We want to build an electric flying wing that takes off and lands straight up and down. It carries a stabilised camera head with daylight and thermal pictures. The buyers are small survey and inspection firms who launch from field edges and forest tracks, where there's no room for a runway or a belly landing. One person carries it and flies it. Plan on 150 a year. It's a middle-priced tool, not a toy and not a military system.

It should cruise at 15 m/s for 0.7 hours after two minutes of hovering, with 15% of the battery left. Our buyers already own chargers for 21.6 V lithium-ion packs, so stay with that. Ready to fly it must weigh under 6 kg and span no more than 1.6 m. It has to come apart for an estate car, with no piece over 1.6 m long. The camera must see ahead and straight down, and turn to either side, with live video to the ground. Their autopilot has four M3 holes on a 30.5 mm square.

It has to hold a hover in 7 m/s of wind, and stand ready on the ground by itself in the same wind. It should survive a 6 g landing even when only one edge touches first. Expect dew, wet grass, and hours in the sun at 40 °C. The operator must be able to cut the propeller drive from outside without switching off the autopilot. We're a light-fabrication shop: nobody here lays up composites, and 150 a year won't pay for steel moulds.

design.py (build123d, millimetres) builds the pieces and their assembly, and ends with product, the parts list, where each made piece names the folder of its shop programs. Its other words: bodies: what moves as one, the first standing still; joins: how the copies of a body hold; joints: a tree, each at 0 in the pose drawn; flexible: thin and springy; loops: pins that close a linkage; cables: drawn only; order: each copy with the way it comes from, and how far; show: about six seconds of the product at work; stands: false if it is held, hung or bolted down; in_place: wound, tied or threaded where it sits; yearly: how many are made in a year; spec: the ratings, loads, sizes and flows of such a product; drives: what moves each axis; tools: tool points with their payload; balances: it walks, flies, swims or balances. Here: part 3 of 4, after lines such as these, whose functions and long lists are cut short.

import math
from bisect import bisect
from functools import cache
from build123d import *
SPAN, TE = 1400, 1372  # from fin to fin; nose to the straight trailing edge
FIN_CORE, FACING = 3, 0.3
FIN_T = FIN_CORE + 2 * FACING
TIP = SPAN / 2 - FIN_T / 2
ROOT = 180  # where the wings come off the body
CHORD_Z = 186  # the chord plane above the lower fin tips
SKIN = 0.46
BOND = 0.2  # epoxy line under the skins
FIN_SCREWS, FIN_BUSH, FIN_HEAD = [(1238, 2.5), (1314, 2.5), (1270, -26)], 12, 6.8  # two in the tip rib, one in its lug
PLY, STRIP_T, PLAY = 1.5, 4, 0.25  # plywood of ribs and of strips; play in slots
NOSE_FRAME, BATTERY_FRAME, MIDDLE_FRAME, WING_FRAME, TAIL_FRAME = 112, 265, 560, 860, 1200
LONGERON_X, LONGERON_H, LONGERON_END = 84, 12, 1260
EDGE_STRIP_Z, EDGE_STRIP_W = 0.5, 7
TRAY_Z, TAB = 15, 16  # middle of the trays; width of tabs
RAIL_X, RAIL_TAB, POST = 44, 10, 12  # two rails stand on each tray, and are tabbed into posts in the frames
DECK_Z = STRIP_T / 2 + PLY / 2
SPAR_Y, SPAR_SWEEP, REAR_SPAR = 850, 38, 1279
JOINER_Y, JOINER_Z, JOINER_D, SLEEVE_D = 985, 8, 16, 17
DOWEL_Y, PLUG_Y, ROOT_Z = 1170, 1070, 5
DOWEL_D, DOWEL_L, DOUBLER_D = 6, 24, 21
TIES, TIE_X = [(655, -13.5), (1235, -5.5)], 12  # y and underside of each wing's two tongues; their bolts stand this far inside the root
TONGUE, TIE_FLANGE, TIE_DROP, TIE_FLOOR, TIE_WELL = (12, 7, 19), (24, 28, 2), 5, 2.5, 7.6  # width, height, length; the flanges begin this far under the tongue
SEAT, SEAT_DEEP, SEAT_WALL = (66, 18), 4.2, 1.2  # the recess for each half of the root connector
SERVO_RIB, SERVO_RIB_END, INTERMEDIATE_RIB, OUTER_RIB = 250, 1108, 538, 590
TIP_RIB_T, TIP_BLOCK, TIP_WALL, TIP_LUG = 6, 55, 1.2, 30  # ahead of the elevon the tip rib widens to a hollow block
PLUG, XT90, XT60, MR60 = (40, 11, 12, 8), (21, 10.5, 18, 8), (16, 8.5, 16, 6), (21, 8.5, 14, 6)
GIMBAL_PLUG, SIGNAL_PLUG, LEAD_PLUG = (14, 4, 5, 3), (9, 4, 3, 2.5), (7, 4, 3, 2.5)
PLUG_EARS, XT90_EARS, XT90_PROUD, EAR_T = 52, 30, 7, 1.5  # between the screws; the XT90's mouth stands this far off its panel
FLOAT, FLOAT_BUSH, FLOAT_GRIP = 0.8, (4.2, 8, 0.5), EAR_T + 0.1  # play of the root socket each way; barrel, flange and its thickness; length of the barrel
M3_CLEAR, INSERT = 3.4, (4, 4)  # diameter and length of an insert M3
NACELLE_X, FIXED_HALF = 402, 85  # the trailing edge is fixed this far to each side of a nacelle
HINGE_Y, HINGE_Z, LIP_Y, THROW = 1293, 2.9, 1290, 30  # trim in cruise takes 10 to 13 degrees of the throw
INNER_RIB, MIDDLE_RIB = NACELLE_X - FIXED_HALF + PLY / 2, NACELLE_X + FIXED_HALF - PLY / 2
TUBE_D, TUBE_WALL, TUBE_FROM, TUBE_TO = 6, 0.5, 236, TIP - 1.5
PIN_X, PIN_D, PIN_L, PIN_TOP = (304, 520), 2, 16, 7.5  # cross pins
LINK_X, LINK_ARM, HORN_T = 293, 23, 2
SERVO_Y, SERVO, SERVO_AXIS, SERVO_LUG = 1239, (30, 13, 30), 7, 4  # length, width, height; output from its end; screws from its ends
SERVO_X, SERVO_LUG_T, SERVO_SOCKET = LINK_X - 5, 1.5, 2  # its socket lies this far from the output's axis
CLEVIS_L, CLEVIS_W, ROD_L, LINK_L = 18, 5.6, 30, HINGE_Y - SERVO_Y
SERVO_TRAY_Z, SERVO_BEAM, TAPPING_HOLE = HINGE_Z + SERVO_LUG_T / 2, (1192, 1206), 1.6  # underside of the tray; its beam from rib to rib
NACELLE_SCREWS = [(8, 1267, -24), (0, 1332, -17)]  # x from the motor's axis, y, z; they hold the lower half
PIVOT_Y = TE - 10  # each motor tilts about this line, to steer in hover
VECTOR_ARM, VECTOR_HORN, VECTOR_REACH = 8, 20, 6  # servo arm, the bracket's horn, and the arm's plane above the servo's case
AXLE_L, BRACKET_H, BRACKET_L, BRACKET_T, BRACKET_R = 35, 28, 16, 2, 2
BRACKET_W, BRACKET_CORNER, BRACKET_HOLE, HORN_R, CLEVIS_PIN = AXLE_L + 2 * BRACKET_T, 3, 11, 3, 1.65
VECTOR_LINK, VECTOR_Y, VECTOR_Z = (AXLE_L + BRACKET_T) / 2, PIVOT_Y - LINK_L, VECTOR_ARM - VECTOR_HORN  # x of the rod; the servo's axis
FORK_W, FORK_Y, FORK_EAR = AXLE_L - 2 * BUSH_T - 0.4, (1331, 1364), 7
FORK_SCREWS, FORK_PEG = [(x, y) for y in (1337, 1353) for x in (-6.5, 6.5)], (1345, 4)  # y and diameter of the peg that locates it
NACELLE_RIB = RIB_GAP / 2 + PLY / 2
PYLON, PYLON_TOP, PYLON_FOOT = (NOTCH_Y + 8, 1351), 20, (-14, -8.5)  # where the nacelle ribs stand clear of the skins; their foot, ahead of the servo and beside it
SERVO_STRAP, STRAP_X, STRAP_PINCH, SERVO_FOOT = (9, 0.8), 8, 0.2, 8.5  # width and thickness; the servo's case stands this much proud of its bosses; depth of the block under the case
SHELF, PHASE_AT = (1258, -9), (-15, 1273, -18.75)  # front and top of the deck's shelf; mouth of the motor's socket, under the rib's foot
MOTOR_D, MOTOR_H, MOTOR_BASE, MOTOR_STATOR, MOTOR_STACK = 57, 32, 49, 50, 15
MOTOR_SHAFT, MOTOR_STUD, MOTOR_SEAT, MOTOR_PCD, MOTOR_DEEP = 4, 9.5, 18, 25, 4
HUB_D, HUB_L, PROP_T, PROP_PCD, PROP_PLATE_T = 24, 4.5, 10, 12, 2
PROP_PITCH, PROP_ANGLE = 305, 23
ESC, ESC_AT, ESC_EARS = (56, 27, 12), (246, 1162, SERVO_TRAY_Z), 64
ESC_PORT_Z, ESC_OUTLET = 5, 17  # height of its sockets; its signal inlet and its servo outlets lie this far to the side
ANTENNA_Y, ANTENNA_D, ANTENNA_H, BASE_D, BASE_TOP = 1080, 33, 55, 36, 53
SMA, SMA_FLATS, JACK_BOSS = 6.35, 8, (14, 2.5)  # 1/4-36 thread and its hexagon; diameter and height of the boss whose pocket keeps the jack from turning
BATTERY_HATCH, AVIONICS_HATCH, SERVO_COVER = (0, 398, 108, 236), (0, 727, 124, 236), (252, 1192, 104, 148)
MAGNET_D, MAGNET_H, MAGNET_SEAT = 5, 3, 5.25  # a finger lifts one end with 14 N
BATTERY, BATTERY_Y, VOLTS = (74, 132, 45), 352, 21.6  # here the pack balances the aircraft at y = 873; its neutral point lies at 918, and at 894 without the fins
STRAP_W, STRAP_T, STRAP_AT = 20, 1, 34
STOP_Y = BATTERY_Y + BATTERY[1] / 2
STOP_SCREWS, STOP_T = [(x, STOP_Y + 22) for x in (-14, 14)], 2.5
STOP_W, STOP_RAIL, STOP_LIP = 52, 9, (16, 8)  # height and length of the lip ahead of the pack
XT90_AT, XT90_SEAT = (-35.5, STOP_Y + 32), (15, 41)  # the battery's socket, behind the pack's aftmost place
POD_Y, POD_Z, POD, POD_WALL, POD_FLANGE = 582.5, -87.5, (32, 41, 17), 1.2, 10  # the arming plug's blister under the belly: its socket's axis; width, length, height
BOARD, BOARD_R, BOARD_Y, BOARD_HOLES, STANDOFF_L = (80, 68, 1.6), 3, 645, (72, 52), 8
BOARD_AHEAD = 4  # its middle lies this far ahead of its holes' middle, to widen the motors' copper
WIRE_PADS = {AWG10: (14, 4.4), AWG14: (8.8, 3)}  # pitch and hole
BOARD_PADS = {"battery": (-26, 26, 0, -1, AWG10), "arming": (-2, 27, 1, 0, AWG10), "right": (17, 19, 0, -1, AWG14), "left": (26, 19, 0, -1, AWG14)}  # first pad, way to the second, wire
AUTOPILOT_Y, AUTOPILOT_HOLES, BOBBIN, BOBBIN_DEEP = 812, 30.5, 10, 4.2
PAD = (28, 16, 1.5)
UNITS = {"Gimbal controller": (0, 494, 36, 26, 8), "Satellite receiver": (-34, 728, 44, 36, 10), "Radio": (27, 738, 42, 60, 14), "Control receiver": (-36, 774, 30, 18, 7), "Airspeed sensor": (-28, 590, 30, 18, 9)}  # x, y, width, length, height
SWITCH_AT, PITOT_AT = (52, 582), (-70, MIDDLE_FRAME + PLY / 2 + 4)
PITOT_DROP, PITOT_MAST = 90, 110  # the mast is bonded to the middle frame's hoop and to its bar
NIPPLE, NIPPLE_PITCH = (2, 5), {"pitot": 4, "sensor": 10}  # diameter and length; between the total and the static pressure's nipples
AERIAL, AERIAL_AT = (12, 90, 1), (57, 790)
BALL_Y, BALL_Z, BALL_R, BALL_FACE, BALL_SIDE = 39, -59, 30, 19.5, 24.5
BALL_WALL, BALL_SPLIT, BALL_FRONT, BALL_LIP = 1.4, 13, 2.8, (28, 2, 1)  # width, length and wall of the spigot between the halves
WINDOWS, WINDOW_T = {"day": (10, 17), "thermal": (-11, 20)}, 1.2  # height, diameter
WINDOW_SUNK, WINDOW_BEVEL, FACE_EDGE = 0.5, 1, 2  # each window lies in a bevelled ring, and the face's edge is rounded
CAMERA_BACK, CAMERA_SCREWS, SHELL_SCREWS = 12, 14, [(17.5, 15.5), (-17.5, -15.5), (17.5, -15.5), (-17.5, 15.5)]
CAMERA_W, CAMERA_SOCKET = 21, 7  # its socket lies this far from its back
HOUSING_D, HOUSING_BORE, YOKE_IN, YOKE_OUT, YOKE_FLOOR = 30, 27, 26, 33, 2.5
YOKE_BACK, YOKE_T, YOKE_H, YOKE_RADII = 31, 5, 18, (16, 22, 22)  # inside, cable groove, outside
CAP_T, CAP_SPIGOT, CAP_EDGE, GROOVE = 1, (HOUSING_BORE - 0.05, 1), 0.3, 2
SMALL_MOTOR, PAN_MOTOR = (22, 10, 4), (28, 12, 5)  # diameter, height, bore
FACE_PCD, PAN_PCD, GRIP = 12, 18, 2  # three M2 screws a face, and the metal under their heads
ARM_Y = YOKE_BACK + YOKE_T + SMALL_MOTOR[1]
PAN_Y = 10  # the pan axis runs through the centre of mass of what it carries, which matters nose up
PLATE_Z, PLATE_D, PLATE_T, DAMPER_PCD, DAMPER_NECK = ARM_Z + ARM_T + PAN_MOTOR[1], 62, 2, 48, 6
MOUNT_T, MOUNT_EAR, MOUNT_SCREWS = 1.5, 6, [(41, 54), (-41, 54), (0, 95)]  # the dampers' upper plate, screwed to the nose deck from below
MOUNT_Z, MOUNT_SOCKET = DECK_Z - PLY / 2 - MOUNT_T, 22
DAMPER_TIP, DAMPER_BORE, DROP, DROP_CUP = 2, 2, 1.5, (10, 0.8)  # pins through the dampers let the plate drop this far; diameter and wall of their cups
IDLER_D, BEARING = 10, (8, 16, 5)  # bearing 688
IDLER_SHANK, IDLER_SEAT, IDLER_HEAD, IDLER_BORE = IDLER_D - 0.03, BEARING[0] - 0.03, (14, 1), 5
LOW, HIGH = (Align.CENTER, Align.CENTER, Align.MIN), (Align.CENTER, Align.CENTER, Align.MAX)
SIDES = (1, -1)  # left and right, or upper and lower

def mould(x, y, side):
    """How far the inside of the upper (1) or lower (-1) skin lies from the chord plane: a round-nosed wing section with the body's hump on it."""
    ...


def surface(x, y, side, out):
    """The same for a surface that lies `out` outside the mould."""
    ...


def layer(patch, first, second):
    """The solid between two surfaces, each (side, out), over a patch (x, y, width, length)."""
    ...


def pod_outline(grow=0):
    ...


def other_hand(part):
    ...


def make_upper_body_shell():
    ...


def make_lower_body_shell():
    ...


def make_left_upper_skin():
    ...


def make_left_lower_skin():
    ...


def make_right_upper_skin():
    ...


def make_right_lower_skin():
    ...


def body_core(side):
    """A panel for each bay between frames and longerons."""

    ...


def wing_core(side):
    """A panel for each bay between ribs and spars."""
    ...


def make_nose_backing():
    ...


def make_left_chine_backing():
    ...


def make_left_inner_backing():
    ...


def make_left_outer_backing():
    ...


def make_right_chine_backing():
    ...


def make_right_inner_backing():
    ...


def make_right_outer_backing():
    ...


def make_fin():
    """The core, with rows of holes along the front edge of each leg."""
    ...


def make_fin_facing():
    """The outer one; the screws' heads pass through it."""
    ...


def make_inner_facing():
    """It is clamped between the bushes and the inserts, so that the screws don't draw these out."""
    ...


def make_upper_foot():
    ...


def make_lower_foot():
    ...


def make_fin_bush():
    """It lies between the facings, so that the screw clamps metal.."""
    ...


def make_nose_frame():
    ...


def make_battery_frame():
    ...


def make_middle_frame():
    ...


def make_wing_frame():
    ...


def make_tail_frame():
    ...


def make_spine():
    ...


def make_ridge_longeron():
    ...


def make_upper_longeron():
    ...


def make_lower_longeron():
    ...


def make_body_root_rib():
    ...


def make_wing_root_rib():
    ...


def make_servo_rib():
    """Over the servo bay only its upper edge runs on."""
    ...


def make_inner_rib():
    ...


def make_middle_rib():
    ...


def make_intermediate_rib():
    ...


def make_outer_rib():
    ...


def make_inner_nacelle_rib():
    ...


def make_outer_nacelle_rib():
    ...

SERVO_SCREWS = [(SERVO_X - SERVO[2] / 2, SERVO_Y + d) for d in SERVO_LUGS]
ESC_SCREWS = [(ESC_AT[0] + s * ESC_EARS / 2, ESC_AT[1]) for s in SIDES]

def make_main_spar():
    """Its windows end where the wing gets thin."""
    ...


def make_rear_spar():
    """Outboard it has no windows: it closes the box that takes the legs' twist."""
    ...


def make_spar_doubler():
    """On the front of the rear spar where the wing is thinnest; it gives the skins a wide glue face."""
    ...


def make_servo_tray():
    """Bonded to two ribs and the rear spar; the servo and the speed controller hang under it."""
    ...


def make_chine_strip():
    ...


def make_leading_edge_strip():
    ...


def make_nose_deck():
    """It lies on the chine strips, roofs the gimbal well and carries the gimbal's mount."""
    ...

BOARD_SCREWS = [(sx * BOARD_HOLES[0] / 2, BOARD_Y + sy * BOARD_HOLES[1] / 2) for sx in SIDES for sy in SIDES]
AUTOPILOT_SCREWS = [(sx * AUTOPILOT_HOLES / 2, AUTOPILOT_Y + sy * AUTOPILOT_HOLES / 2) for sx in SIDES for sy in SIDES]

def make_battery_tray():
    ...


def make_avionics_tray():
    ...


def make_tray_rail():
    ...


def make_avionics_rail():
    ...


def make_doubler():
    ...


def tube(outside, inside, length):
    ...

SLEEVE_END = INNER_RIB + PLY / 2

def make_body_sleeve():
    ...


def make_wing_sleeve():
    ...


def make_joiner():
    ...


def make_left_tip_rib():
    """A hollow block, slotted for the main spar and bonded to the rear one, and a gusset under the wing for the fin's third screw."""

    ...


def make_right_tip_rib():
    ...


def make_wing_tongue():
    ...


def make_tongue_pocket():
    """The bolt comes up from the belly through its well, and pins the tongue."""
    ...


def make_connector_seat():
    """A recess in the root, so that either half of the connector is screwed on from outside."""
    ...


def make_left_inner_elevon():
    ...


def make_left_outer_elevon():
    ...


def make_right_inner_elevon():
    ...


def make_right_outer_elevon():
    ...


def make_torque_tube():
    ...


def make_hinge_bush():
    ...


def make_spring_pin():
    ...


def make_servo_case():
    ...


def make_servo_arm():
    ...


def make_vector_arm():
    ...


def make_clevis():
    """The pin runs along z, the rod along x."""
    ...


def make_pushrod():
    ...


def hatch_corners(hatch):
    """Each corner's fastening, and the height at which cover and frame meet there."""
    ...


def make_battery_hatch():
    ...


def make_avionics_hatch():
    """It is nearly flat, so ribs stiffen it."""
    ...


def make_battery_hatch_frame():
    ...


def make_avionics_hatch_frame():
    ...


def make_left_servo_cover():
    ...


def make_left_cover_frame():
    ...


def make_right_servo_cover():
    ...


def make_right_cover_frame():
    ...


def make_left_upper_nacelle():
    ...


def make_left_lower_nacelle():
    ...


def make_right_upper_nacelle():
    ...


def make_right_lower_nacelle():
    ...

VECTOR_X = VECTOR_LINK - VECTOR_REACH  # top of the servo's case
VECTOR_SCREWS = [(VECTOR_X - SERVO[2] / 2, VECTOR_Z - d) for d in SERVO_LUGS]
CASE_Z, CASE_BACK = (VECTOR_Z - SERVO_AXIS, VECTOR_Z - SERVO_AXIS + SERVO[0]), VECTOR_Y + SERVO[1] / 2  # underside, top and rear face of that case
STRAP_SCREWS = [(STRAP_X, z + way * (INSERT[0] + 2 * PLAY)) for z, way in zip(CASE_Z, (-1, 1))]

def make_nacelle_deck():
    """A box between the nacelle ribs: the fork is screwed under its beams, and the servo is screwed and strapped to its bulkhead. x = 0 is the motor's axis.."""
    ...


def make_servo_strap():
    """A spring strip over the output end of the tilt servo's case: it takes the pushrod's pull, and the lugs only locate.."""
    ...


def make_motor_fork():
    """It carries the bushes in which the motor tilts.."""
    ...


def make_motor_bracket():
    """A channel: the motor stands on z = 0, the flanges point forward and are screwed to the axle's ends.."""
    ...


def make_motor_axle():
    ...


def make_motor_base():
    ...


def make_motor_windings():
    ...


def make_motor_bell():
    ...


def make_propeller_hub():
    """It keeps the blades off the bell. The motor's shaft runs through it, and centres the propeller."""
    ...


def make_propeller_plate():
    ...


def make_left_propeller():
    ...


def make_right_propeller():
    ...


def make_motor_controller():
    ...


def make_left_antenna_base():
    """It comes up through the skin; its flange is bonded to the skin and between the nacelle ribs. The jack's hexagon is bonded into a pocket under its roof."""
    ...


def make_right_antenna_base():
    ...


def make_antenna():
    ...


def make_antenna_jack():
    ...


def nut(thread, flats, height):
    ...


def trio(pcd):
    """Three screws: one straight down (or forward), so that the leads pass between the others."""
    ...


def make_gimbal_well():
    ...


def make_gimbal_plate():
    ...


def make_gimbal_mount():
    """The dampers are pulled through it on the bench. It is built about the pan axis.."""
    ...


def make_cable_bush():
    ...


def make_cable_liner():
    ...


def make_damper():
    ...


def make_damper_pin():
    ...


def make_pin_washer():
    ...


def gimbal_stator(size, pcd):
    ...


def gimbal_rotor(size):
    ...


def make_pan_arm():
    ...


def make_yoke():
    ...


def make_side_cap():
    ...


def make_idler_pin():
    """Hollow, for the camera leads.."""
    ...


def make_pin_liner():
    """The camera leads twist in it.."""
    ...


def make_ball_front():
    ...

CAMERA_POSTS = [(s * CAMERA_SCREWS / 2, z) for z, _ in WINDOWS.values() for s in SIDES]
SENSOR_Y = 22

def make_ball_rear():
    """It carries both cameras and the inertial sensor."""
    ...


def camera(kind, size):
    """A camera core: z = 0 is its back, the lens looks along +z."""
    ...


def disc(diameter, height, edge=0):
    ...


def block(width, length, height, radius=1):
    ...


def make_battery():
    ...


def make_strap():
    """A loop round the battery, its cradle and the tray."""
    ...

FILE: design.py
def make_battery_stop():
    """A cradle: its rear wall takes the battery's weight nose up, its lip holds the pack forward, and its slots trim the balance by 2 mm each way."""
    (height, length), lip, hanging = STOP_LIP, -BATTERY[1] - 0.6, (Align.CENTER, Align.MIN, Align.MAX)
    with BuildPart() as stop:
        Box(STOP_W, 42, STOP_T, align=hanging)
        Box(STOP_W, STOP_T, 26, align=hanging)
        with Locations((0, lip - length)), GridLocations(STOP_W - STOP_RAIL, 1, 2, 1):
            Box(STOP_RAIL, length - lip, STOP_T, align=hanging)
        with Locations((0, lip - STOP_T)):
            Box(STOP_W, STOP_T, height, align=hanging)
        for count, corners in ((3, [(0, 0), (0, -26), (STOP_T, -26), (42, -STOP_T), (42, 0)]), (2, [(lip, 0), (lip - length, 0), (lip - length, -STOP_T), (lip - STOP_T, -height), (lip, -height)])):
            with BuildSketch(Plane.YZ):
                Polygon(*corners, align=None)
            gusset = extrude(amount=0.8, both=True, mode=Mode.PRIVATE)
            with GridLocations((STOP_W - 1.6) / (count - 1), 1, count, 1):
                add(gusset)
        with BuildSketch():
            with Locations(*[(x, y - STOP_Y) for x, y in STOP_SCREWS]):
                SlotOverall(30, 4.5, rotation=90)
        extrude(amount=-STOP_T, mode=Mode.SUBTRACT)
    return stop.part


def make_socket_seat():
    """On top of the tray; the battery's socket is screwed into it from below."""
    with BuildPart() as seat:
        with BuildSketch():
            RectangleRounded(*XT90_SEAT, 3)
            Rectangle(XT90[1] + PLAY, XT90[0] + PLAY, mode=Mode.SUBTRACT)
            with GridLocations(1, XT90_EARS, 1, 2):
                Circle(INSERT[0] / 2, mode=Mode.SUBTRACT)
        extrude(amount=INSERT[1] + 1)
    return seat.part


def make_arming_pod():
    """It comes down through the belly, and holds the arming plug's socket outside, facing along the span."""
    width, length, height = POD
    patch, floor, face = (width / 2, POD_Y, width + 2 * POD_FLANGE, length), POD_Z - height / 2, INSERT[1] + 1
    with BuildPart() as pod:
        extrude(Pos(0, 0, floor) * pod_outline(), amount=40)
        fillet(pod.edges().group_by(Axis.Z)[0], 2)
        add(layer((*patch[:3], length + 10), (-1, -30), (-1, -BOND - POD_WALL / 2)), mode=Mode.SUBTRACT)
        add(layer((*patch[:3], length + 1), (-1, -BOND - POD_WALL), (-1, -BOND)))  # flange
        with Locations(((face + width - POD_WALL) / 2, POD_Y, floor + POD_WALL)):
            Box(width - face - POD_WALL, length - 2 * POD_WALL - 1, 40, align=LOW, mode=Mode.SUBTRACT)
        with BuildSketch(Plane.YZ):
            with Locations((POD_Y, POD_Z)):
                Rectangle(XT90[0] + PLAY, XT90[1] + PLAY)
                with GridLocations(XT90_EARS, 1, 2, 1):
                    Circle(INSERT[0] / 2)
        extrude(amount=face, mode=Mode.SUBTRACT)
    return pod.part


def wire_pads(name):
    """A pair on the power board, plus first."""
    x, y, dx, dy, wire = BOARD_PADS[name]
    return [(x + k * dx * WIRE_PADS[wire][0], y + k * dy * WIRE_PADS[wire][0]) for k in (0, 1)]


def make_power_board():
    with BuildPart() as board:
        with BuildSketch():
            with Locations((0, BOARD_AHEAD)):
                RectangleRounded(*BOARD[:2], BOARD_R)
            with GridLocations(*BOARD_HOLES, 2, 2):
                Circle(1.6, mode=Mode.SUBTRACT)
            for name, (*_, wire) in BOARD_PADS.items():
                with Locations(*wire_pads(name)):
                    Circle(WIRE_PADS[wire][1] / 2, mode=Mode.SUBTRACT)  # for the power leads
        extrude(amount=BOARD[2])
    return board.part


def unit(name):
    """A bought module: a board under a shield, with a keyed socket in each side."""
    _, _, width, length, height = UNITS[name]
    with BuildPart() as module:
        add(block(width, length, 1.6, 2))
        Box(width - 4, length - 4, height, align=LOW)
        fillet(module.edges().group_by(Axis.Z)[-1], 1)
        with Locations((0, 0, 4)):
            with Locations(*[(0, s * (length / 2 - 2)) for s in SIDES]):
                Box(9, 3, 3, mode=Mode.SUBTRACT)
            with Locations(*[(s * (width / 2 - 2), 0) for s in SIDES]):
                Box(3, 7, 3, mode=Mode.SUBTRACT)
    return module.part


def make_airspeed_sensor():
    """It reads the difference between its two nipples."""
    with BuildPart() as sensor:
        add(unit("Airspeed sensor"))
        with Locations(Plane((2 - UNITS["Airspeed sensor"][2] / 2, 0, 4), x_dir=(0, 1, 0), z_dir=(-1, 0, 0))), GridLocations(NIPPLE_PITCH["sensor"], 1, 2, 1):
            Cylinder(NIPPLE[0] / 2, NIPPLE[1], align=LOW)
    return sensor.part


def make_autopilot():
    with BuildPart() as case:
        with BuildSketch():
            RectangleRounded(38, 38, 3)
        extrude(amount=12)
        with GridLocations(AUTOPILOT_HOLES, AUTOPILOT_HOLES, 2, 2):
            Hole(1.6)
            with Locations((0, 0, 2)):
                Box(8, 8, 12, align=LOW, mode=Mode.SUBTRACT)
        with Locations((0, 0, 6)), PolarLocations(19, 4):
            Box(3, 16, 4, mode=Mode.SUBTRACT)  # keyed sockets
    return case.part


def make_bobbin():
    with BuildPart() as bobbin:
        Cylinder(4, BOBBIN, align=LOW)
        with Locations((0, 0, 0), (0, 0, BOBBIN - BOBBIN_DEEP)):
            Cylinder(1.5, BOBBIN_DEEP, align=LOW, mode=Mode.SUBTRACT)
    return bobbin.part


def make_foam_pad():
    return block(*PAD, 2)


def keyed(size, play):
    """Section of a plug's nose, or of the mouth that takes it: two corners are cut off."""
    with BuildSketch() as section:
        Rectangle(size[0] - 2 - play, size[1] - 2 - play)
        chamfer(section.vertices().group_by(Axis.X)[-1], (size[1] - 2) / 4)
    return section.sketch


def mouth(face, size):
    extrude(face * keyed(size, 0), amount=-size[3] - 0.2, mode=Mode.SUBTRACT)


def ears(size, z, pitch, hole):
    """A connector's flange, from z upward."""
    with BuildSketch(Plane.XY.offset(z)) as flange:
        RectangleRounded(pitch + hole + 5, size[1] + 3, 3)
        with GridLocations(pitch, 1, 2, 1):
            Circle(hole / 2, mode=Mode.SUBTRACT)
    return flange.sketch


def socket(size, *flange):
    """The mouth lies on z = 0, the solder cups at the far end."""
    with BuildPart() as body:
        Box(*size[:3], align=HIGH)
        if flange:
            extrude(ears(size, *flange), amount=EAR_T)
        mouth(Plane.XY, size)
    return body.part


def plug(size, *flange):
    """Its nose points down from z = 0."""
    with BuildPart() as body:
        Box(*size[:3], align=LOW)
        if flange:
            extrude(ears(size, *flange), amount=EAR_T)
        extrude(keyed(size, 0.1), amount=-size[3])
        chamfer(body.edges().group_by(Axis.Z)[0], (size[1] - 2) / 6)
    return body.part


def make_root_socket():
    return socket(PLUG, -SEAT_DEEP, PLUG_EARS, FLOAT_BUSH[0] + 2 * FLOAT)


def make_root_plug():
    return plug(PLUG, SEAT_DEEP - EAR_T, PLUG_EARS, 3.2)


def make_float_bush():
    """The screw clamps it, and leaves the socket free to find its plug."""
    barrel, flange, thickness = FLOAT_BUSH
    return flanged_nut(3.2, flange, thickness, barrel, FLOAT_GRIP)


def make_power_socket():
    return socket(XT90, -XT90_PROUD, XT90_EARS, 3.2)


def make_safety_switch():
    with BuildPart() as switch:
        with Locations((0, 0, -SKIN - 0.05)):
            Cylinder(4.75, 12, align=HIGH)
            Cylinder(3.5, 4, align=LOW)
        Cylinder(2, 6, align=LOW)
    return switch.part


def make_pitot():
    with BuildPart() as pitot:
        add(block(4, 8, PITOT_MAST, 1))
        with Locations(Plane.XZ.offset(-6)):
            Cylinder(2.5, 70, align=LOW)
        chamfer(pitot.edges().filter_by(GeomType.CIRCLE).sort_by(Axis.Y)[0], 1.2)
        with Locations(Plane.XZ.offset(64)):
            Hole(0.75, 10)  # total pressure
        with Locations(Plane.XZ.offset(34)), PolarLocations(2.5, 4, 45), Locations(Plane.YZ):
            Hole(0.4, 1)  # static pressure
        with Locations((0, 0, PITOT_MAST)), GridLocations(1, NIPPLE_PITCH["pitot"], 1, 2):
            Cylinder(NIPPLE[0] / 2, NIPPLE[1], align=LOW)
    return pitot.part


# ======== Fasteners
def screw(thread, length, head, height, shape):
    """shape: "cap", "button" or "countersunk". The head bears on z = 0, or is flush with it."""
    with BuildPart() as part:
        Cylinder(thread / 2, length, align=HIGH)
        chamfer(part.edges().sort_by(Axis.Z)[0], thread / 10)
        if shape == "countersunk":
            Cone(thread / 2, head / 2, (head - thread) / 2, align=HIGH)
        else:
            Cylinder(head / 2, height, align=LOW)
            fillet(part.edges().sort_by(Axis.Z)[-1], height * (0.1 if shape == "cap" else 0.7))
        with BuildSketch(Plane.XY.offset(height)):
            RegularPolygon(thread * 0.33, 6, major_radius=False)
        extrude(amount=-thread * 0.35, mode=Mode.SUBTRACT)
    return part.part


def flanged_nut(thread, flange, flange_t, barrel, barrel_l):
    with BuildPart() as part:
        Cylinder(flange / 2, flange_t, align=LOW)
        Cylinder(barrel / 2, barrel_l, align=HIGH)
        Hole(thread / 2)
    return part.part


def insert_of(thread, length):
    with BuildPart() as insert:
        Cylinder(thread / 2 + 0.5, length, align=HIGH)
        Hole(thread / 2)
    return insert.part


def make_dowel():
    return disc(DOWEL_D, DOWEL_L, 0.5)


def make_bearing_ring(inner):
    bore, outside, width = BEARING
    return tube(10.6, bore, width) if inner else tube(outside, 10.6, width)


# ======== Places
X, Y, Z = Vector(1, 0, 0), Vector(0, 1, 0), Vector(0, 0, 1)


def at(x=0, y=0, z=0, up=Z, along=None):
    """A place in the airframe, with the directions of the piece's z and x."""
    return Location(Plane((x, y, z + CHORD_Z), x_dir=along or (Y if up.X else X), z_dir=up))


def upright(x, y, heading):
    """A plate on edge, running at this angle to the span."""
    return at(x, y) * Rot(0, 0, heading) * Rot(90, 0, 0)


def on_ball(x=0, y=0, z=0, up=Z, along=None):
    return at(x, BALL_Y + y, BALL_Z + z, up, along)


def on_motor(side, z=0, turn=0):
    return at(side * NACELLE_X, TE + z, 0, Y) * Rot(0, 0, turn)


def in_nacelle(side, x=0, y=0, z=0, up=Z, along=None):
    """What tilts the motor is alike in both wings; x = 0 is the motor's axis."""
    return at(side * NACELLE_X + x, y, z, up, along)


def on_controller(side, x, way):
    """A socket in the front (-1) or the rear (1) of a speed controller."""
    return at(side * (ESC_AT[0] + x), ESC_AT[1] + way * ESC[1] / 2, ESC_Z, way * Y)


def in_root(side, half, depth, end=0):
    """So deep in the wing (1) or the body (-1), facing the root; at the connector, or at the screw in one of its ends."""
    return at(side * (ROOT + half * depth), PLUG_Y + end * PLUG_EARS / 2, ROOT_Z, -side * half * X)


def screws_in(motor, pcd, z, flipped):
    """The three screws in a face of a gimbal motor."""
    return [motor * Pos(x, y, z) * Rot(180 * flipped, 0, 0) for x, y in trio(pcd)]


TRAY_UNDER, TRAY_OVER, DECK_OVER = TRAY_Z - PLY / 2, TRAY_Z + PLY / 2, DECK_Z + PLY / 2
BOARD_Z, XT90_MOUTH, UNIT_Z = TRAY_UNDER - STANDOFF_L, TRAY_UNDER - XT90_PROUD, TRAY_UNDER - PAD[2]
WASHER_T = 0.8
LINK_Z, PROP_Z, ESC_Z = HINGE_Z - LINK_ARM, MOTOR_H + HUB_L, SERVO_TRAY_Z - ESC_PORT_Z
LINKS = [(s * LINK_X, SERVO_Y, LINK_Z, s) for s in SIDES] + [(s * NACELLE_X + VECTOR_LINK, VECTOR_Y, -VECTOR_HORN, 1) for s in SIDES]  # the servo's pin, and the side of the screws' heads
SWITCH = Vector(*SWITCH_AT, -surface(*SWITCH_AT, -1, SKIN))
BELLY = (Vector(*[mould(SWITCH.X - d.X / 2, SWITCH.Y - d.Y / 2, -1) - mould(SWITCH.X + d.X / 2, SWITCH.Y + d.Y / 2, -1) for d in (X, Y)]) - Z).normalized()  # outward, at the safety switch
ON_SWITCH = at(*SWITCH, BELLY, Y.cross(BELLY))
ARMING, BATTERY_PORT = at(-XT90_PROUD, POD_Y, POD_Z, -X), at(*XT90_AT, XT90_MOUTH, -Z, Y)  # mouths of the two XT90 sockets
MOUNT = at(0, BALL_Y + PAN_Y, MOUNT_Z + MOUNT_T)
GIMBAL_PORT = MOUNT * Rot(0, 0, -45) * Pos(0, MOUNT_SOCKET, GIMBAL_PLUG[2])
PAN = on_ball(0, PAN_Y, PLATE_Z, -Z, -X)
ROLL = on_ball(0, ARM_Y, 0, -Y)
TILT = on_ball(YOKE_IN, 0, 0, -X, -Y)
DAMPERS = PolarLocations(DAMPER_PCD / 2, 4).local_locations
COVER_SCREWS = [(s * x, y, z) for s in SIDES for x, y, z in hatch_corners(SERVO_COVER)]
HATCH_MAGNETS = hatch_corners(BATTERY_HATCH) + hatch_corners(AVIONICS_HATCH)
BUSHES = [(INNER_RIB - PLY / 2, -1), (MIDDLE_RIB + PLY / 2, 1), (TIP - TIP_RIB_T, -1)]  # x, and the way that the flange faces


# ======== Words of the product's description
HANDS = [(1, 1, "Left"), (2, -1, "Right")]  # number of the copy, side, name
GREY, BLACK, ANODISED, VARNISHED = "#4f4f4f paint", "black plastic", "#161616 anodised aluminium", "varnished birch"


def of(name, count=1, k=1):
    """The names of the k-th set of copies."""
    return [f"{name}-{n + 1}" for n in range((k - 1) * count, k * count)]


def point(x, y, z):
    return [x, y, z + CHORD_Z]


def made(material, finish, *names):
    return {name: {"folder": name.lower().replace(" ", "_"), "material": material, "finish": finish} for name in names}


def bought(name, material, finish, grams, threads=(), **more):
    return {"bought": name, "material": material, "finish": finish, "grams": grams, **({"threads": list(threads)} if threads else {}), **more}


def tapped(d, pitch, places, z0, z1, male=False):
    return [{"male": male, "d": d, "pitch": pitch, "from": [x, y, z0], "to": [x, y, z1]} for x, y in places]


def joined(how, first, *others):
    return [[first, other, how] for other in others]


def put(copies, way=None, travel=30):
    step = {"put": [copies] if isinstance(copies, str) else copies}
    return step if way is None else {**step, "from": list(way), "travel": travel}


def led(copies, *moves):
    """A step of several straight moves, from its place outward."""
    return {**put(copies), "path": [list(move) for move in moves]}


def hinge(name, on, moves, place, axis, limits=None):
    return {"name": name, "type": "hinge", "on": on, "moves": moves, "at": point(*place), "axis": list(axis), **({"range": list(limits)} if limits else {})}


def cable(d, colour, *points, start=None, end=None, side=1):
    """A lead through points (x, y, z) of the airframe, or (x, y, z, body); side -1 is its image in the right wing."""
    places = [Vector(*point(side * p[0], *p[1:3])) for p in points]
    legs = [(b - a).normalized() for a, b in zip(places, places[1:])]
    ways = [(a + b).normalized() for a, b in zip([legs[0], *legs], [*legs, legs[-1]])]
    for k, way in ((0, start), (-1, end)):
        ways[k] = Vector(side * way.X, way.Y, way.Z) if way else ways[k]
    return {"d": d, "finish": f"{colour} rubber", "through": [[p[3] if len(p) > 3 else "airframe", list(place), list(way)] for p, place, way in zip(points, places, ways)]}


def link_copies(n):
    return [f"Pushrod-{n}", *[copy for name in ("Clevis", "Clevis screw", "Clevis nut", "Lock nut") for copy in of(name, 2, n)]]


def link_group(n):
    return {"group": f"link {n}", "steps": [put(f"Pushrod-{n}"), *[put(f"{name}-{2 * n - end}", way, 10) for name in ("Lock nut", "Clevis") for end, way in ((1, -Y), (0, Y))]]}


WING_RIBS = ("Wing root", "Inner", "Inner nacelle", "Outer nacelle", "Middle", "Outer", "Servo", "Intermediate")


def wing_joins(k, hand):
    spars, strip, tip, deck = [f"Main spar-{k}", f"Rear spar-{k}"], f"Leading edge strip-{k}", f"{hand} tip rib-1", f"Nacelle deck-{k}"
    root, inner, *_ = ribs = [f"{name} rib-{k}" for name in WING_RIBS]
    upper, lower, backings = f"{hand} upper skin-1", f"{hand} lower skin-1", [f"{hand} {name} backing-1" for name in ("inner", "outer")]
    facings = [f"Fin facing-{k}", f"Inner facing-{k}"]
    return [
        *joined("glue", spars[0], *ribs, tip),
        *joined("glue", spars[1], *ribs[:5], *ribs[6:], tip),
        *joined("glue", f"Spar doubler-{k}", spars[1], ribs[5], upper, lower),
        *[join for piece in (deck, f"{hand} antenna base-1") for join in joined("glue", piece, *ribs[2:4])],
        *joined("glue", strip, inner, *ribs[4:], *backings),
        *[join for sheet in (upper, lower) for join in joined("glue", sheet, *spars, *ribs, tip, *backings)],  # along the motor's notch too, by a fillet of thickened epoxy on each nacelle rib: it steadies the motor
        *joined("glue", upper, lower, f"{hand} upper core-1", f"{hand} antenna base-1", f"{hand} upper nacelle-1"),
        *joined("glue", lower, f"{hand} lower core-1", f"{hand} cover frame-1"),
        [f"{hand} antenna base-1", f"Antenna jack-{k}", "glue"],
        *joined("glue", f"Servo tray-{k}", root, inner, spars[1]),
        *joined("glue", f"Wing sleeve-{k}", root, inner, f"Servo rib-{k}"),
        *joined("glue", root, f"Doubler-{4 + k}", f"Connector seat-{2 + k}", *of("Wing tongue", 2, k)),
        [inner, f"Doubler-{6 + k}", "glue"],
        [f"Dowel-{k}", f"Doubler-{4 + k}", "glue"],
        [deck, f"Phase socket-{k}", "glue"],
        *[[bush, seat, "glue"] for bush, seat in zip(of("Hinge bush", 3, k), (inner, ribs[4], tip))],
        *joined("glue", f"Motor fork-{k}", *of("Hinge bush", 2, 3 + k)),
        *joined("glue", f"{hand} fin-1", *of("Fin bush", 3, k), *facings),
        *[join for half in ("Upper", "Lower") for join in joined("glue", f"{half} foot-{k}", f"{hand} fin-1", *facings)],
        *joined("press", tip, *of("Fin insert", 3, k)),  # all inserts are knurled and melted in
        *joined("press", f"{hand} cover frame-1", *of("Cover insert", 4, k)),
        *joined("press", deck, *of("Deck insert", 6, k), *of("Strap insert", 2, k)),
        *[[tongue, insert, "press"] for tongue, insert in zip(of("Wing tongue", 2, k), of("Tongue insert", 2, k))],
        *joined("press", f"Torque tube-{k}", *of("Spring pin", 2, k)),
        *joined("press", f"Motor controller-{k}", f"Supply plug-{k}", f"Signal plug-{k}", f"Phase plug-{k}", f"Lead plug-{4 + k}"),  # plugs hold by their sprung contacts
        [f"Phase socket-{k}", f"Phase plug-{2 + k}", "press"],
        *[[f"Servo case-{n}", f"Lead plug-{n}", "press"] for n in (k, 2 + k)],
    ]


def wing_steps(k, side, hand):
    out, bushes = side * X, of("Hinge bush", 3, k)
    return [
        put(f"Main spar-{k}"),
        put(f"Wing root rib-{k}", -Z, 90),
        put(of("Wing tongue", 2, k), out, 25),
        put(f"Rear spar-{k}", Z, 40),
        put(f"Spar doubler-{k}", -Y, 10),
        put([f"{name} rib-{k}" for name in WING_RIBS[1:]], -Z, 90),
        led(f"Servo tray-{k}", -3 * Y, -50 * Z),
        {"group": f"{hand} deck", "steps": [put(f"Nacelle deck-{k}"), put(of("Deck insert", 6, k), -Z, 60), put(of("Strap insert", 2, k), Y, 10)]},
        put(f"@{hand} deck", Y, 110),
        put(f"Leading edge strip-{k}", -Y),
        put(f"{hand} tip rib-1", -Z, 50),
        *[put(f"{hand} {name} backing-1", -Y) for name in ("outer", "inner")],
        put(f"Wing sleeve-{k}", -out, 150),
        put([f"Doubler-{4 + k}", f"Doubler-{6 + k}", f"Connector seat-{2 + k}"], out, 10),
        put(of("Tongue insert", 2, k), -Z),
        put([bushes[1], *of("Fin insert", 3, k)], out, 20),
        put([f"Dowel-{k}", bushes[0], *of("Seat insert", 2, 2 + k)], -out),
        put(bushes[2], -out, 10),
        put(f"Root plug-{k}", -out),
        put(of("Connector screw", 2, 2 + k), -out),
        {"group": f"{hand} underside", "steps": [put(f"{hand} lower skin-1"), put([f"{hand} lower core-1", f"{hand} cover frame-1"], Z, 60), put(of("Cover insert", 4, k), -Z)]},
        put(f"@{hand} underside", -Z, 100),
        put(f"Phase socket-{k}", -Z),
        {"group": f"{hand} mast", "steps": [put(f"{hand} antenna base-1"), put(f"Antenna jack-{k}", -Z, 40), put(f"Jack nut-{k}", Z)]},
        {"group": f"{hand} top", "steps": [put(f"{hand} upper skin-1"), put(f"{hand} upper core-1", -Z, 60), put(f"@{hand} mast", -Z, 70)]},
        put(f"@{hand} top", Z, 100),
        put([f"{hand} inner elevon-1", f"{hand} outer elevon-1"], Y, 100),
        put(f"Torque tube-{k}", out, 480),
        put(of("Spring pin", 2, k), -Z),
        led([f"Servo case-{2 + k}", f"Vector arm-{k}"], SERVO[1] * Y, -50 * Z),
        put(of("Servo screw", 2, 4 + k), Y, 10),
        led(f"Servo strap-{k}", 3 * Y, -50 * Z),
        put(of("Strap screw", 2, k), Y, 10),
        put(f"Lead plug-{2 + k}", -X, 10),
        {"group": f"{hand} motor", "steps": [
            put(f"Motor bracket-{k}"),
            put([f"Motor {name}-{k}" for name in ("base", "windings", "bell")], Y),
            put(of("Motor screw", 4, k), -Y, 40),
            {"group": f"{hand} fork", "steps": [put(f"Motor fork-{k}"), put(f"Hinge bush-{5 + 2 * k}", X), put(f"Hinge bush-{6 + 2 * k}", -X), put(f"Motor axle-{k}", X, 50)]},
            put(f"@{hand} fork", -Y, 40),
            put(f"Bracket screw-{2 * k - 1}", X),
            put(f"Bracket screw-{2 * k}", -X),
        ]},
        led(f"@{hand} motor", -2.5 * Z, 60 * Y),
        put(of("Fork screw", 4, k), -Z, 50),
        put(f"Phase plug-{2 + k}", Y, 8),
        link_group(2 + k),
        put(f"@link {2 + k}", -Z),
        put(of("Clevis nut", 2, 2 + k), -Z),
        put(of("Clevis screw", 2, 2 + k), X, 10),
        put(f"{hand} upper nacelle-1", Z, 50),
        put(f"{hand} lower nacelle-1", -Z, 50),
        put(of("Nacelle screw", 2, k), -Z),
        put([f"Servo case-{k}", f"Servo arm-{k}"], -Z, 50),
        put(f"Motor controller-{k}", -Z, 50),
        put(of("Servo screw", 4, k), -Z),
        put(f"Lead plug-{k}", -out, 4),
        put([f"Supply plug-{k}", f"Signal plug-{k}"], -Y, 8),
        put([f"Phase plug-{k}", f"Lead plug-{4 + k}"], Y, 8),
        put(f"{hand} servo cover-1", -Z, 50),
        put(of("Cover screw", 4, k), -Z),
        link_group(k),
        put(f"@link {k}", -Z),
        put(of("Clevis screw", 2, k), out, 10),
        put(of("Clevis nut", 2, k), -out, 10),
        put(f"Antenna-{k}", Z),
    ]


if __name__ == "__main__":
    doubler, insert, magnet, washer = make_doubler(), insert_of(3, INSERT[1]), disc(MAGNET_D, MAGNET_H, 0.15), tube(9, 4.3, WASHER_T)

    m2, m3, m3_short, m4 = screw(2, 5, 4, 1.6, "button"), screw(3, 6, 5.7, 1.65, "button"), screw(3, 5, 5.5, 3, "cap"), screw(4, 10, 7, 4, "cap")
    tapping, tee_nut = screw(2.2, 6.5, 4.2, 1.83, "button"), flanged_nut(4, 12, 1, DOWEL_D, 5)
    servo, clevis, bush, lead_plug = make_servo_case(), make_clevis(), make_hinge_bush(), plug(LEAD_PLUG)
    assembly = Compound(children=[
        upright(0, MIDDLE_FRAME, 0) * make_middle_frame(),  # Middle frame
        upright(0, NOSE_FRAME, 0) * make_nose_frame(),  # Nose frame
        upright(0, BATTERY_FRAME, 0) * make_battery_frame(),  # Battery frame
        upright(0, WING_FRAME, 0) * make_wing_frame(),  # Wing frame
        upright(0, TAIL_FRAME, 0) * make_tail_frame(),  # Tail frame
        upright(0, 0, 90) * make_spine(),  # Spine
        *[upright(s * (ROOT - PLY / 2), 0, 90) * make_body_root_rib() for s in SIDES],  # Body root rib
        *[at(up=s * Z, along=s * X) * make_chine_strip() for s in SIDES],  # Chine strip
        upright(0, 0, 90) * make_ridge_longeron(),  # Ridge longeron
        *[upright(s * LONGERON_X, 0, 90) * make_upper_longeron() for s in SIDES],  # Upper longeron
        *[upright(s * LONGERON_X, 0, 90) * make_lower_longeron() for s in SIDES],  # Lower longeron
        at(z=DECK_Z) * make_nose_deck(),  # Nose deck
        at(z=TRAY_Z) * make_battery_tray(),  # Battery tray
        *[upright(s * RAIL_X, 0, 90) * make_tray_rail() for s in SIDES],  # Tray rail
        at(z=TRAY_Z) * make_avionics_tray(),  # Avionics tray
        *[upright(s * RAIL_X, 0, 90) * make_avionics_rail() for s in SIDES],  # Avionics rail
        at(-ROOT, JOINER_Y, JOINER_Z, X) * make_body_sleeve(),  # Body sleeve
        at(0.5 - SLEEVE_END, JOINER_Y, JOINER_Z, X) * make_joiner(),  # Joiner
        *[at(s * (ROOT - PLY), DOWEL_Y, ROOT_Z, -s * X) * doubler for s in SIDES],  # Doubler
        *[at(x, y, TRAY_OVER) * doubler for x, y in STOP_SCREWS],  # Doubler
        at() * make_upper_body_shell(),  # Upper body shell
        at() * make_lower_body_shell(),  # Lower body shell
        at() * body_core(1),  # Upper body core
        at() * body_core(-1),  # Lower body core
        at() * make_battery_hatch_frame(),  # Battery hatch frame
        at() * make_avionics_hatch_frame(),  # Avionics hatch frame
        at() * make_battery_hatch(),  # Battery hatch
        at() * make_avionics_hatch(),  # Avionics hatch
        *[at(*place, up) * magnet for up in (Z, -Z) for place in HATCH_MAGNETS],  # Magnet
        at() * make_gimbal_well(),  # Gimbal well

        *[at(s * ROOT, y, z, -s * X, -s * Y) * make_tongue_pocket() for s in SIDES for y, z in TIES],  # Tongue pocket
        *[at(s * ROOT, y, z, s * X, s * Y) * make_wing_tongue() for s in SIDES for y, z in TIES],  # Wing tongue
        *[at(s * (ROOT - TIE_X), y, z, -Z) * insert_of(4, 6) for s in SIDES for y, z in TIES],  # Tongue insert
        *[at(s * (ROOT - TIE_X), y, z - TIE_FLOOR, -Z) * m4 for s in SIDES for y, z in TIES],  # Bolt
        *[in_root(s, -half, 0) * make_connector_seat() for half in (-1, 1) for s in SIDES],  # Connector seat
        *[in_root(s, half, SEAT_DEEP, end) * insert for half in (-1, 1) for s in SIDES for end in SIDES],  # Seat insert
        *[in_root(s, -1, 0) * make_root_socket() for s in SIDES],  # Root socket
        *[in_root(s, -1, 0) * make_root_plug() for s in SIDES],  # Root plug
        *[in_root(s, -1, SEAT_DEEP - FLOAT_GRIP, end) * make_float_bush() for s in SIDES for end in SIDES],  # Float bush
        *[in_root(s, half, SEAT_DEEP - grip, end) * m3 for half, grip in ((-1, FLOAT_GRIP + FLOAT_BUSH[2]), (1, EAR_T)) for s in SIDES for end in SIDES],  # Connector screw

        *[upright(s * (ROOT + PLY / 2), SPAR_Y, 90 - s * (90 - SPAR_SWEEP)) * make_main_spar() for s in SIDES],  # Main spar
        *[upright(0, REAR_SPAR, 90 - s * 90) * make_rear_spar() for s in SIDES],  # Rear spar
        *[upright(0, REAR_SPAR - (PLY + STRIP_T) / 2, 90 - s * 90) * make_spar_doubler() for s in SIDES],  # Spar doubler
        *[upright(s * (ROOT + PLY / 2), 0, 90) * make_wing_root_rib() for s in SIDES],  # Wing root rib
        *[upright(s * INNER_RIB, 0, 90) * make_inner_rib() for s in SIDES],  # Inner rib
        *[upright(s * SERVO_RIB, 0, 90) * make_servo_rib() for s in SIDES],  # Servo rib
        *[at(z=SERVO_TRAY_Z + STRIP_T / 2, up=s * Z, along=s * X) * make_servo_tray() for s in SIDES],  # Servo tray
        *[upright(s * (NACELLE_X - NACELLE_RIB), 0, 90) * make_inner_nacelle_rib() for s in SIDES],  # Inner nacelle rib
        *[upright(s * (NACELLE_X + NACELLE_RIB), 0, 90) * make_outer_nacelle_rib() for s in SIDES],  # Outer nacelle rib
        *[in_nacelle(s) * make_nacelle_deck() for s in SIDES],  # Nacelle deck
        *[upright(s * MIDDLE_RIB, 0, 90) * make_middle_rib() for s in SIDES],  # Middle rib
        *[upright(s * INTERMEDIATE_RIB, 0, 90) * make_intermediate_rib() for s in SIDES],  # Intermediate rib
        *[upright(s * OUTER_RIB, 0, 90) * make_outer_rib() for s in SIDES],  # Outer rib
        *[at(z=EDGE_STRIP_Z, up=s * Z, along=s * X) * make_leading_edge_strip() for s in SIDES],  # Leading edge strip
        at() * make_left_tip_rib(),  # Left tip rib
        at() * make_right_tip_rib(),  # Right tip rib
        *[at(s * ROOT, JOINER_Y, JOINER_Z, s * X) * make_wing_sleeve() for s in SIDES],  # Wing sleeve
        *[at(s * x, y, z, s * X) * doubler for x, y, z in ((ROOT + PLY, DOWEL_Y, ROOT_Z), (SLEEVE_END, JOINER_Y, JOINER_Z)) for s in SIDES],  # Doubler
        *[at(s * (ROOT - DOWEL_L / 2), DOWEL_Y, ROOT_Z, s * X) * make_dowel() for s in SIDES],  # Dowel
        *[at(x, y, TRAY_OVER + STRIP_T) * tee_nut for x, y in STOP_SCREWS],  # Flanged nut
        at() * make_nose_backing(),  # Nose backing
        at() * make_left_chine_backing(),  # Left chine backing
        at() * make_right_chine_backing(),  # Right chine backing
        at() * make_left_inner_backing(),  # Left inner backing
        at() * make_left_outer_backing(),  # Left outer backing
        at() * make_right_inner_backing(),  # Right inner backing
        at() * make_right_outer_backing(),  # Right outer backing
        at() * make_left_upper_skin(),  # Left upper skin
        at() * make_left_lower_skin(),  # Left lower skin
        at() * make_right_upper_skin(),  # Right upper skin
        at() * make_right_lower_skin(),  # Right lower skin
        at() * wing_core(1),  # Left upper core
        at() * wing_core(-1),  # Left lower core
        at() * other_hand(wing_core(1)),  # Right upper core
        at() * other_hand(wing_core(-1)),  # Right lower core
        upright(SPAN / 2, 0, 90) * make_fin(),  # Left fin
        upright(-SPAN / 2, 0, 90) * make_fin(),  # Right fin
        *[upright(s * (TIP + FIN_T - FACING / 2), 0, 90) * make_fin_facing() for s in SIDES],  # Fin facing
        *[upright(s * (TIP + FACING / 2), 0, 90) * make_inner_facing() for s in SIDES],  # Inner facing
        *[upright(s * SPAN / 2, 0, 90) * make_upper_foot() for s in SIDES],  # Upper foot
        *[upright(s * SPAN / 2, 0, 90) * make_lower_foot() for s in SIDES],  # Lower foot
        *[at(s * (SPAN + FIN_CORE) / 2, y, z, s * X) * make_fin_bush() for s in SIDES for y, z in FIN_SCREWS],  # Fin bush
        *[at(s * TIP, y, z, s * X) * insert for s in SIDES for y, z in FIN_SCREWS],  # Fin insert
        *[at(s * (TIP + FIN_T), y, z, s * X) * screw(3, 8, 6.7, 0, "countersunk") for s in SIDES for y, z in FIN_SCREWS],  # Fin screw

        at() * make_left_inner_elevon(),  # Left inner elevon
        at() * make_left_outer_elevon(),  # Left outer elevon
        at() * make_right_inner_elevon(),  # Right inner elevon
        at() * make_right_outer_elevon(),  # Right outer elevon
        *[at(s * TUBE_FROM, HINGE_Y, HINGE_Z, s * X, Z) * make_torque_tube() for s in SIDES],  # Torque tube
        *[at(s * x, HINGE_Y, HINGE_Z, s * way * X) * bush for s in SIDES for x, way in BUSHES],  # Hinge bush
        *[at(s * x, HINGE_Y, HINGE_Z + PIN_TOP) * make_spring_pin() for s in SIDES for x in PIN_X],  # Spring pin
        at() * make_left_cover_frame(),  # Left cover frame
        at() * make_right_cover_frame(),  # Right cover frame
        at() * make_left_servo_cover(),  # Left servo cover
        at() * make_right_servo_cover(),  # Right servo cover
        *[at(*place, -Z) * insert for place in COVER_SCREWS],  # Cover insert
        *[at(x, y, z - 2, -Z) * m3 for x, y, z in COVER_SCREWS],  # Cover screw
        *[at(s * SERVO_X, SERVO_Y, HINGE_Z, s * X) * servo for s in SIDES],  # Servo case
        *[at(s * SERVO_X, SERVO_Y, HINGE_Z, s * X, -Z) * make_servo_arm() for s in SIDES],  # Servo arm
        *[in_nacelle(s, VECTOR_X, VECTOR_Y, VECTOR_Z, X, -Z) * servo for s in SIDES],  # Servo case
        *[in_nacelle(s, VECTOR_X, VECTOR_Y, VECTOR_Z, X, -Z) * make_vector_arm() for s in SIDES],  # Vector arm
        *[at(s * ESC_AT[0], *ESC_AT[1:], -Z) * make_motor_controller() for s in SIDES],  # Motor controller
        *[at(s * x, y, SERVO_TRAY_Z - SERVO_LUG_T, -Z) * tapping for s in SIDES for x, y in SERVO_SCREWS + ESC_SCREWS],  # Servo screw
        *[in_nacelle(s, x, VECTOR_Y + SERVO_LUG_T / 2, z, Y) * tapping for s in SIDES for x, z in VECTOR_SCREWS],  # Servo screw
        *[in_nacelle(s, x, CASE_BACK - STRAP_PINCH, z, Y) * insert for s in SIDES for x, z in STRAP_SCREWS],  # Strap insert
        *[in_nacelle(s, STRAP_X, CASE_BACK - STRAP_PINCH + SERVO_STRAP[1] / 2, sum(CASE_Z) / 2, Y, Z) * make_servo_strap() for s in SIDES],  # Servo strap
        *[in_nacelle(s, x, CASE_BACK - STRAP_PINCH + SERVO_STRAP[1], z, Y) * m3 for s in SIDES for x, z in STRAP_SCREWS],  # Strap screw
        *[at(x, y + run, z, heads * X, way * Y) * clevis for x, y, z, heads in LINKS for run, way in ((0, 1), (LINK_L, -1))],  # Clevis
        *[at(x, y + (LINK_L + ROD_L) / 2, z, Y) * make_pushrod() for x, y, z, _ in LINKS],  # Pushrod
        *[at(x + heads * CLEVIS_W / 2, y + run, z, heads * X) * screw(1.6, 8, 3, 1.6, "cap") for x, y, z, heads in LINKS for run in (0, LINK_L)],  # Clevis screw
        *[at(x - heads * CLEVIS_W / 2, y + run, z, -heads * X) * nut(1.6, 3.2, 1.3) for x, y, z, heads in LINKS for run in (0, LINK_L)],  # Clevis nut
        *[at(x, y + run + way * CLEVIS_L, z, way * Y) * nut(2, 4, 1.6) for x, y, z, _ in LINKS for run, way in ((0, 1), (LINK_L, -1))],  # Lock nut
        *[on_controller(s, 0, -1) * plug(XT60) for s in SIDES],  # Supply plug
        *[on_controller(s, -s * ESC_OUTLET, -1) * plug(SIGNAL_PLUG) for s in SIDES],  # Signal plug
        *[place * plug(MR60) for place in [on_controller(s, 0, 1) for s in SIDES] + [in_nacelle(s, *PHASE_AT, Y) for s in SIDES]],  # Phase plug
        *[in_nacelle(s, *PHASE_AT, Y) * socket(MR60) for s in SIDES],  # Phase socket
        *[at(s * (SERVO_X - SERVO[2]), SERVO_Y + SERVO_SOCKET, HINGE_Z, -s * X) * lead_plug for s in SIDES],  # Lead plug
        *[in_nacelle(s, VECTOR_X - SERVO[2], VECTOR_Y, VECTOR_Z - SERVO_SOCKET, -X, -Z) * lead_plug for s in SIDES],  # Lead plug
        *[on_controller(s, ESC_OUTLET, 1) * lead_plug for s in SIDES],  # Lead plug

        *[in_nacelle(s, *place, -Z) * insert for s in SIDES for place in [(x, y, PYLON_TOP) for x, y in FORK_SCREWS] + NACELLE_SCREWS],  # Deck insert
        *[in_nacelle(s, z=PYLON_TOP) * make_motor_fork() for s in SIDES],  # Motor fork
        *[in_nacelle(s, x, y, PYLON_TOP - BRACKET_T, -Z) * m3 for s in SIDES for x, y in FORK_SCREWS],  # Fork screw
        *[in_nacelle(s, w * FORK_W / 2, PIVOT_Y, 0, w * X) * bush for s in SIDES for w in SIDES],  # Hinge bush
        *[in_nacelle(s, 0, PIVOT_Y, 0, X) * make_motor_axle() for s in SIDES],  # Motor axle
        *[on_motor(s) * make_motor_bracket() for s in SIDES],  # Motor bracket
        *[in_nacelle(s, w * BRACKET_W / 2, PIVOT_Y, 0, w * X) * m3 for s in SIDES for w in SIDES],  # Bracket screw
        *[on_motor(s, -BRACKET_T, 45) * place * Rot(180, 0, 0) * m3 for s in SIDES for place in PolarLocations(MOTOR_PCD / 2, 4)],  # Motor screw
        *[on_motor(s, 0, 45) * make_motor_base() for s in SIDES],  # Motor base
        *[on_motor(s, 0, 45) * make_motor_windings() for s in SIDES],  # Motor windings
        *[on_motor(s, 0, -PROP_ANGLE) * make_motor_bell() for s in SIDES],  # Motor bell
        *[on_motor(s, MOTOR_H, -PROP_ANGLE) * make_propeller_hub() for s in SIDES],  # Propeller hub
        on_motor(1, PROP_Z, -PROP_ANGLE) * make_left_propeller(),  # Left propeller
        on_motor(-1, PROP_Z, -PROP_ANGLE) * make_right_propeller(),  # Right propeller
        *[on_motor(s, PROP_Z + PROP_T, -PROP_ANGLE) * make_propeller_plate() for s in SIDES],  # Propeller plate
        *[on_motor(s, PROP_Z + PROP_T + PROP_PLATE_T, -PROP_ANGLE) * Pos(w * PROP_PCD / 2, 0) * screw(3, 20, 5.5, 3, "cap") for s in SIDES for w in SIDES],  # Propeller screw
        at() * make_left_upper_nacelle(),  # Left upper nacelle
        at() * make_left_lower_nacelle(),  # Left lower nacelle
        at() * make_right_upper_nacelle(),  # Right upper nacelle
        at() * make_right_lower_nacelle(),  # Right lower nacelle
        *[in_nacelle(s, x, y, z - 2, -Z) * m3 for s in SIDES for x, y, z in NACELLE_SCREWS],  # Nacelle screw
        at() * make_left_antenna_base(),  # Left antenna base
        at() * make_right_antenna_base(),  # Right antenna base
        *[at(s * NACELLE_X, ANTENNA_Y, BASE_TOP - 2) * make_antenna_jack() for s in SIDES],  # Antenna jack
        *[at(s * NACELLE_X, ANTENNA_Y, BASE_TOP) * nut(SMA, SMA_FLATS, 2) for s in SIDES],  # Jack nut
        *[at(s * NACELLE_X, ANTENNA_Y, BASE_TOP) * make_antenna() for s in SIDES],  # Antenna

        *[at(x, y, DECK_OVER) * doubler for x, y in MOUNT_SCREWS],  # Doubler
        *[at(x, y, DECK_OVER + STRIP_T) * tee_nut for x, y in MOUNT_SCREWS],  # Flanged nut
        MOUNT * Pos(0, 0, -MOUNT_T) * make_gimbal_mount(),  # Gimbal mount
        *[at(x, y, MOUNT_Z, -Z) * m4 for x, y in MOUNT_SCREWS],  # Mount screw
        *[on_ball(0, PAN_Y, PLATE_Z + PLATE_T) * place * make_damper() for place in DAMPERS],  # Damper
        *[MOUNT * place * make_damper_pin() for place in DAMPERS],  # Damper pin
        *[on_ball(0, PAN_Y, PLATE_Z - DROP) * place * Rot(180, 0, 0) * make_pin_washer() for place in DAMPERS],  # Pin washer
        on_ball(0, PAN_Y, PLATE_Z) * make_gimbal_plate(),  # Gimbal plate
        *[place * make_cable_bush() for place in (MOUNT, on_ball(0, PAN_Y, PLATE_Z + PLATE_T))],  # Cable bush
        GIMBAL_PORT * socket(GIMBAL_PLUG),  # Gimbal socket
        GIMBAL_PORT * plug(GIMBAL_PLUG),  # Gimbal plug
        PAN * gimbal_stator(PAN_MOTOR, PAN_PCD),  # Pan stator
        PAN * gimbal_rotor(PAN_MOTOR),  # Pan rotor
        on_ball() * make_pan_arm(),  # Pan arm
        *[place * gimbal_stator(SMALL_MOTOR, FACE_PCD) for place in (ROLL, TILT)],  # Gimbal stator
        *[place * gimbal_rotor(SMALL_MOTOR) for place in (ROLL, TILT)],  # Gimbal rotor
        on_ball() * make_yoke(),  # Yoke
        on_ball(0, YOKE_BACK + YOKE_T / 2, YOKE_H / 2 - GROOVE, -Z) * make_cable_liner(),  # Cable liner
        *[place * m2 for place in screws_in(PAN, PAN_PCD, -PLATE_T, True) + screws_in(PAN, FACE_PCD, PAN_MOTOR[1] + GRIP, False)],  # Gimbal screw
        *[place * m2 for motor, grip in ((ROLL, GRIP), (TILT, YOKE_FLOOR)) for place in screws_in(motor, FACE_PCD, -grip, True) + screws_in(motor, FACE_PCD, SMALL_MOTOR[1] + grip, False)],  # Gimbal screw
        *[on_ball(s * YOKE_OUT, 0, 0, s * X) * make_side_cap() for s in SIDES],  # Side cap
        on_ball(-YOKE_IN - YOKE_FLOOR, 0, 0, -X) * make_idler_pin(),  # Idler pin
        on_ball(-YOKE_IN - YOKE_FLOOR - IDLER_HEAD[1], 0, 0, X) * make_pin_liner(),  # Pin liner
        on_ball(-BALL_SIDE, 0, 0, X) * make_bearing_ring(True),  # Bearing inner ring
        on_ball(-BALL_SIDE, 0, 0, X) * make_bearing_ring(False),  # Bearing outer ring
        on_ball() * make_ball_front(),  # Ball front
        on_ball() * make_ball_rear(),  # Ball rear
        on_ball(0, WINDOW_SUNK - BALL_FACE, WINDOWS["day"][0], Y) * disc(WINDOWS["day"][1], WINDOW_T),  # Day window
        on_ball(0, WINDOW_SUNK - BALL_FACE, WINDOWS["thermal"][0], Y) * disc(WINDOWS["thermal"][1], WINDOW_T),  # Thermal window
        on_ball(0, CAMERA_BACK, WINDOWS["day"][0], -Y) * camera("day", 19),  # Day camera
        on_ball(0, CAMERA_BACK, WINDOWS["thermal"][0], -Y) * camera("thermal", 21),  # Thermal camera
        *[on_ball(-CAMERA_W / 2, CAMERA_BACK - CAMERA_SOCKET, z, -X, Z) * lead_plug for z, _ in WINDOWS.values()],  # Lead plug
        on_ball(0, SENSOR_Y, 0, -Y) * block(10, 10, 2.5),  # Inertial sensor
        *[on_ball(x, CAMERA_BACK + 2.5, z, Y) * m2 for x, z in CAMERA_POSTS],  # Camera screw
        *[on_ball(x, BALL_SPLIT + 1.5, z, Y) * tapping for x, z in SHELL_SCREWS],  # Shell screw

        at(0, BATTERY_Y, TRAY_UNDER - STOP_T, -Z) * make_battery(),  # Battery
        *[at(0, BATTERY_Y + s * STRAP_AT, TRAY_UNDER, -Z) * make_strap() for s in SIDES],  # Strap
        at(0, STOP_Y, TRAY_UNDER) * make_battery_stop(),  # Battery stop
        *[at(x, y, TRAY_UNDER - STOP_T, -Z) * washer for x, y in STOP_SCREWS],  # Washer

        *[at(x, y, TRAY_UNDER - STOP_T - WASHER_T, -Z) * m4 for x, y in STOP_SCREWS],  # Bolt
        at(*XT90_AT, TRAY_OVER) * make_socket_seat(),  # Socket seat
        at() * make_arming_pod(),  # Arming pod
        *[face * make_power_socket() for face in (BATTERY_PORT, ARMING)],  # Power socket
        *[face * Pos(end * XT90_EARS / 2, 0, -XT90_PROUD - panel) * insert for face, panel in ((BATTERY_PORT, PLY), (ARMING, 0)) for end in SIDES],  # Seat insert
        *[face * Pos(end * XT90_EARS / 2, 0, EAR_T - XT90_PROUD) * m3 for face in (BATTERY_PORT, ARMING) for end in SIDES],  # Connector screw
        BATTERY_PORT * plug(XT90),  # Battery plug
        ARMING * plug(XT90),  # Arming plug
        at(0, BOARD_Y, BOARD_Z, -Z) * make_power_board(),  # Power board
        *[at(x, y, BOARD_Z) * nut(3, 5.5, STANDOFF_L) for x, y in BOARD_SCREWS],  # Standoff
        *[at(x, y, z, up) * m3_short for z, up in ((TRAY_OVER, Z), (BOARD_Z - BOARD[2], -Z)) for x, y in BOARD_SCREWS],  # Board screw
        at(0, AUTOPILOT_Y, TRAY_UNDER - BOBBIN, -Z) * make_autopilot(),  # Autopilot
        *[at(x, y, TRAY_UNDER - BOBBIN) * make_bobbin() for x, y in AUTOPILOT_SCREWS],  # Bobbin
        *[at(x, y, z, up) * m3_short for z, up in ((TRAY_OVER, Z), (TRAY_UNDER - BOBBIN - 2, -Z)) for x, y in AUTOPILOT_SCREWS],  # Autopilot screw
        *[at(x, y, TRAY_UNDER, -Z) * make_foam_pad() for x, y, *_ in UNITS.values()],  # Foam pad
        at(*UNITS["Gimbal controller"][:2], UNIT_Z, -Z) * unit("Gimbal controller"),  # Gimbal controller
        at(*UNITS["Satellite receiver"][:2], UNIT_Z, -Z) * unit("Satellite receiver"),  # Satellite receiver
        at(*UNITS["Radio"][:2], UNIT_Z, -Z) * unit("Radio"),  # Radio
        at(*UNITS["Control receiver"][:2], UNIT_Z, -Z) * unit("Control receiver"),  # Control receiver
        at(*UNITS["Airspeed sensor"][:2], UNIT_Z, -Z) * make_airspeed_sensor(),  # Airspeed sensor
        at(*AERIAL_AT, TRAY_UNDER, -Z) * block(*AERIAL),  # Radio aerial
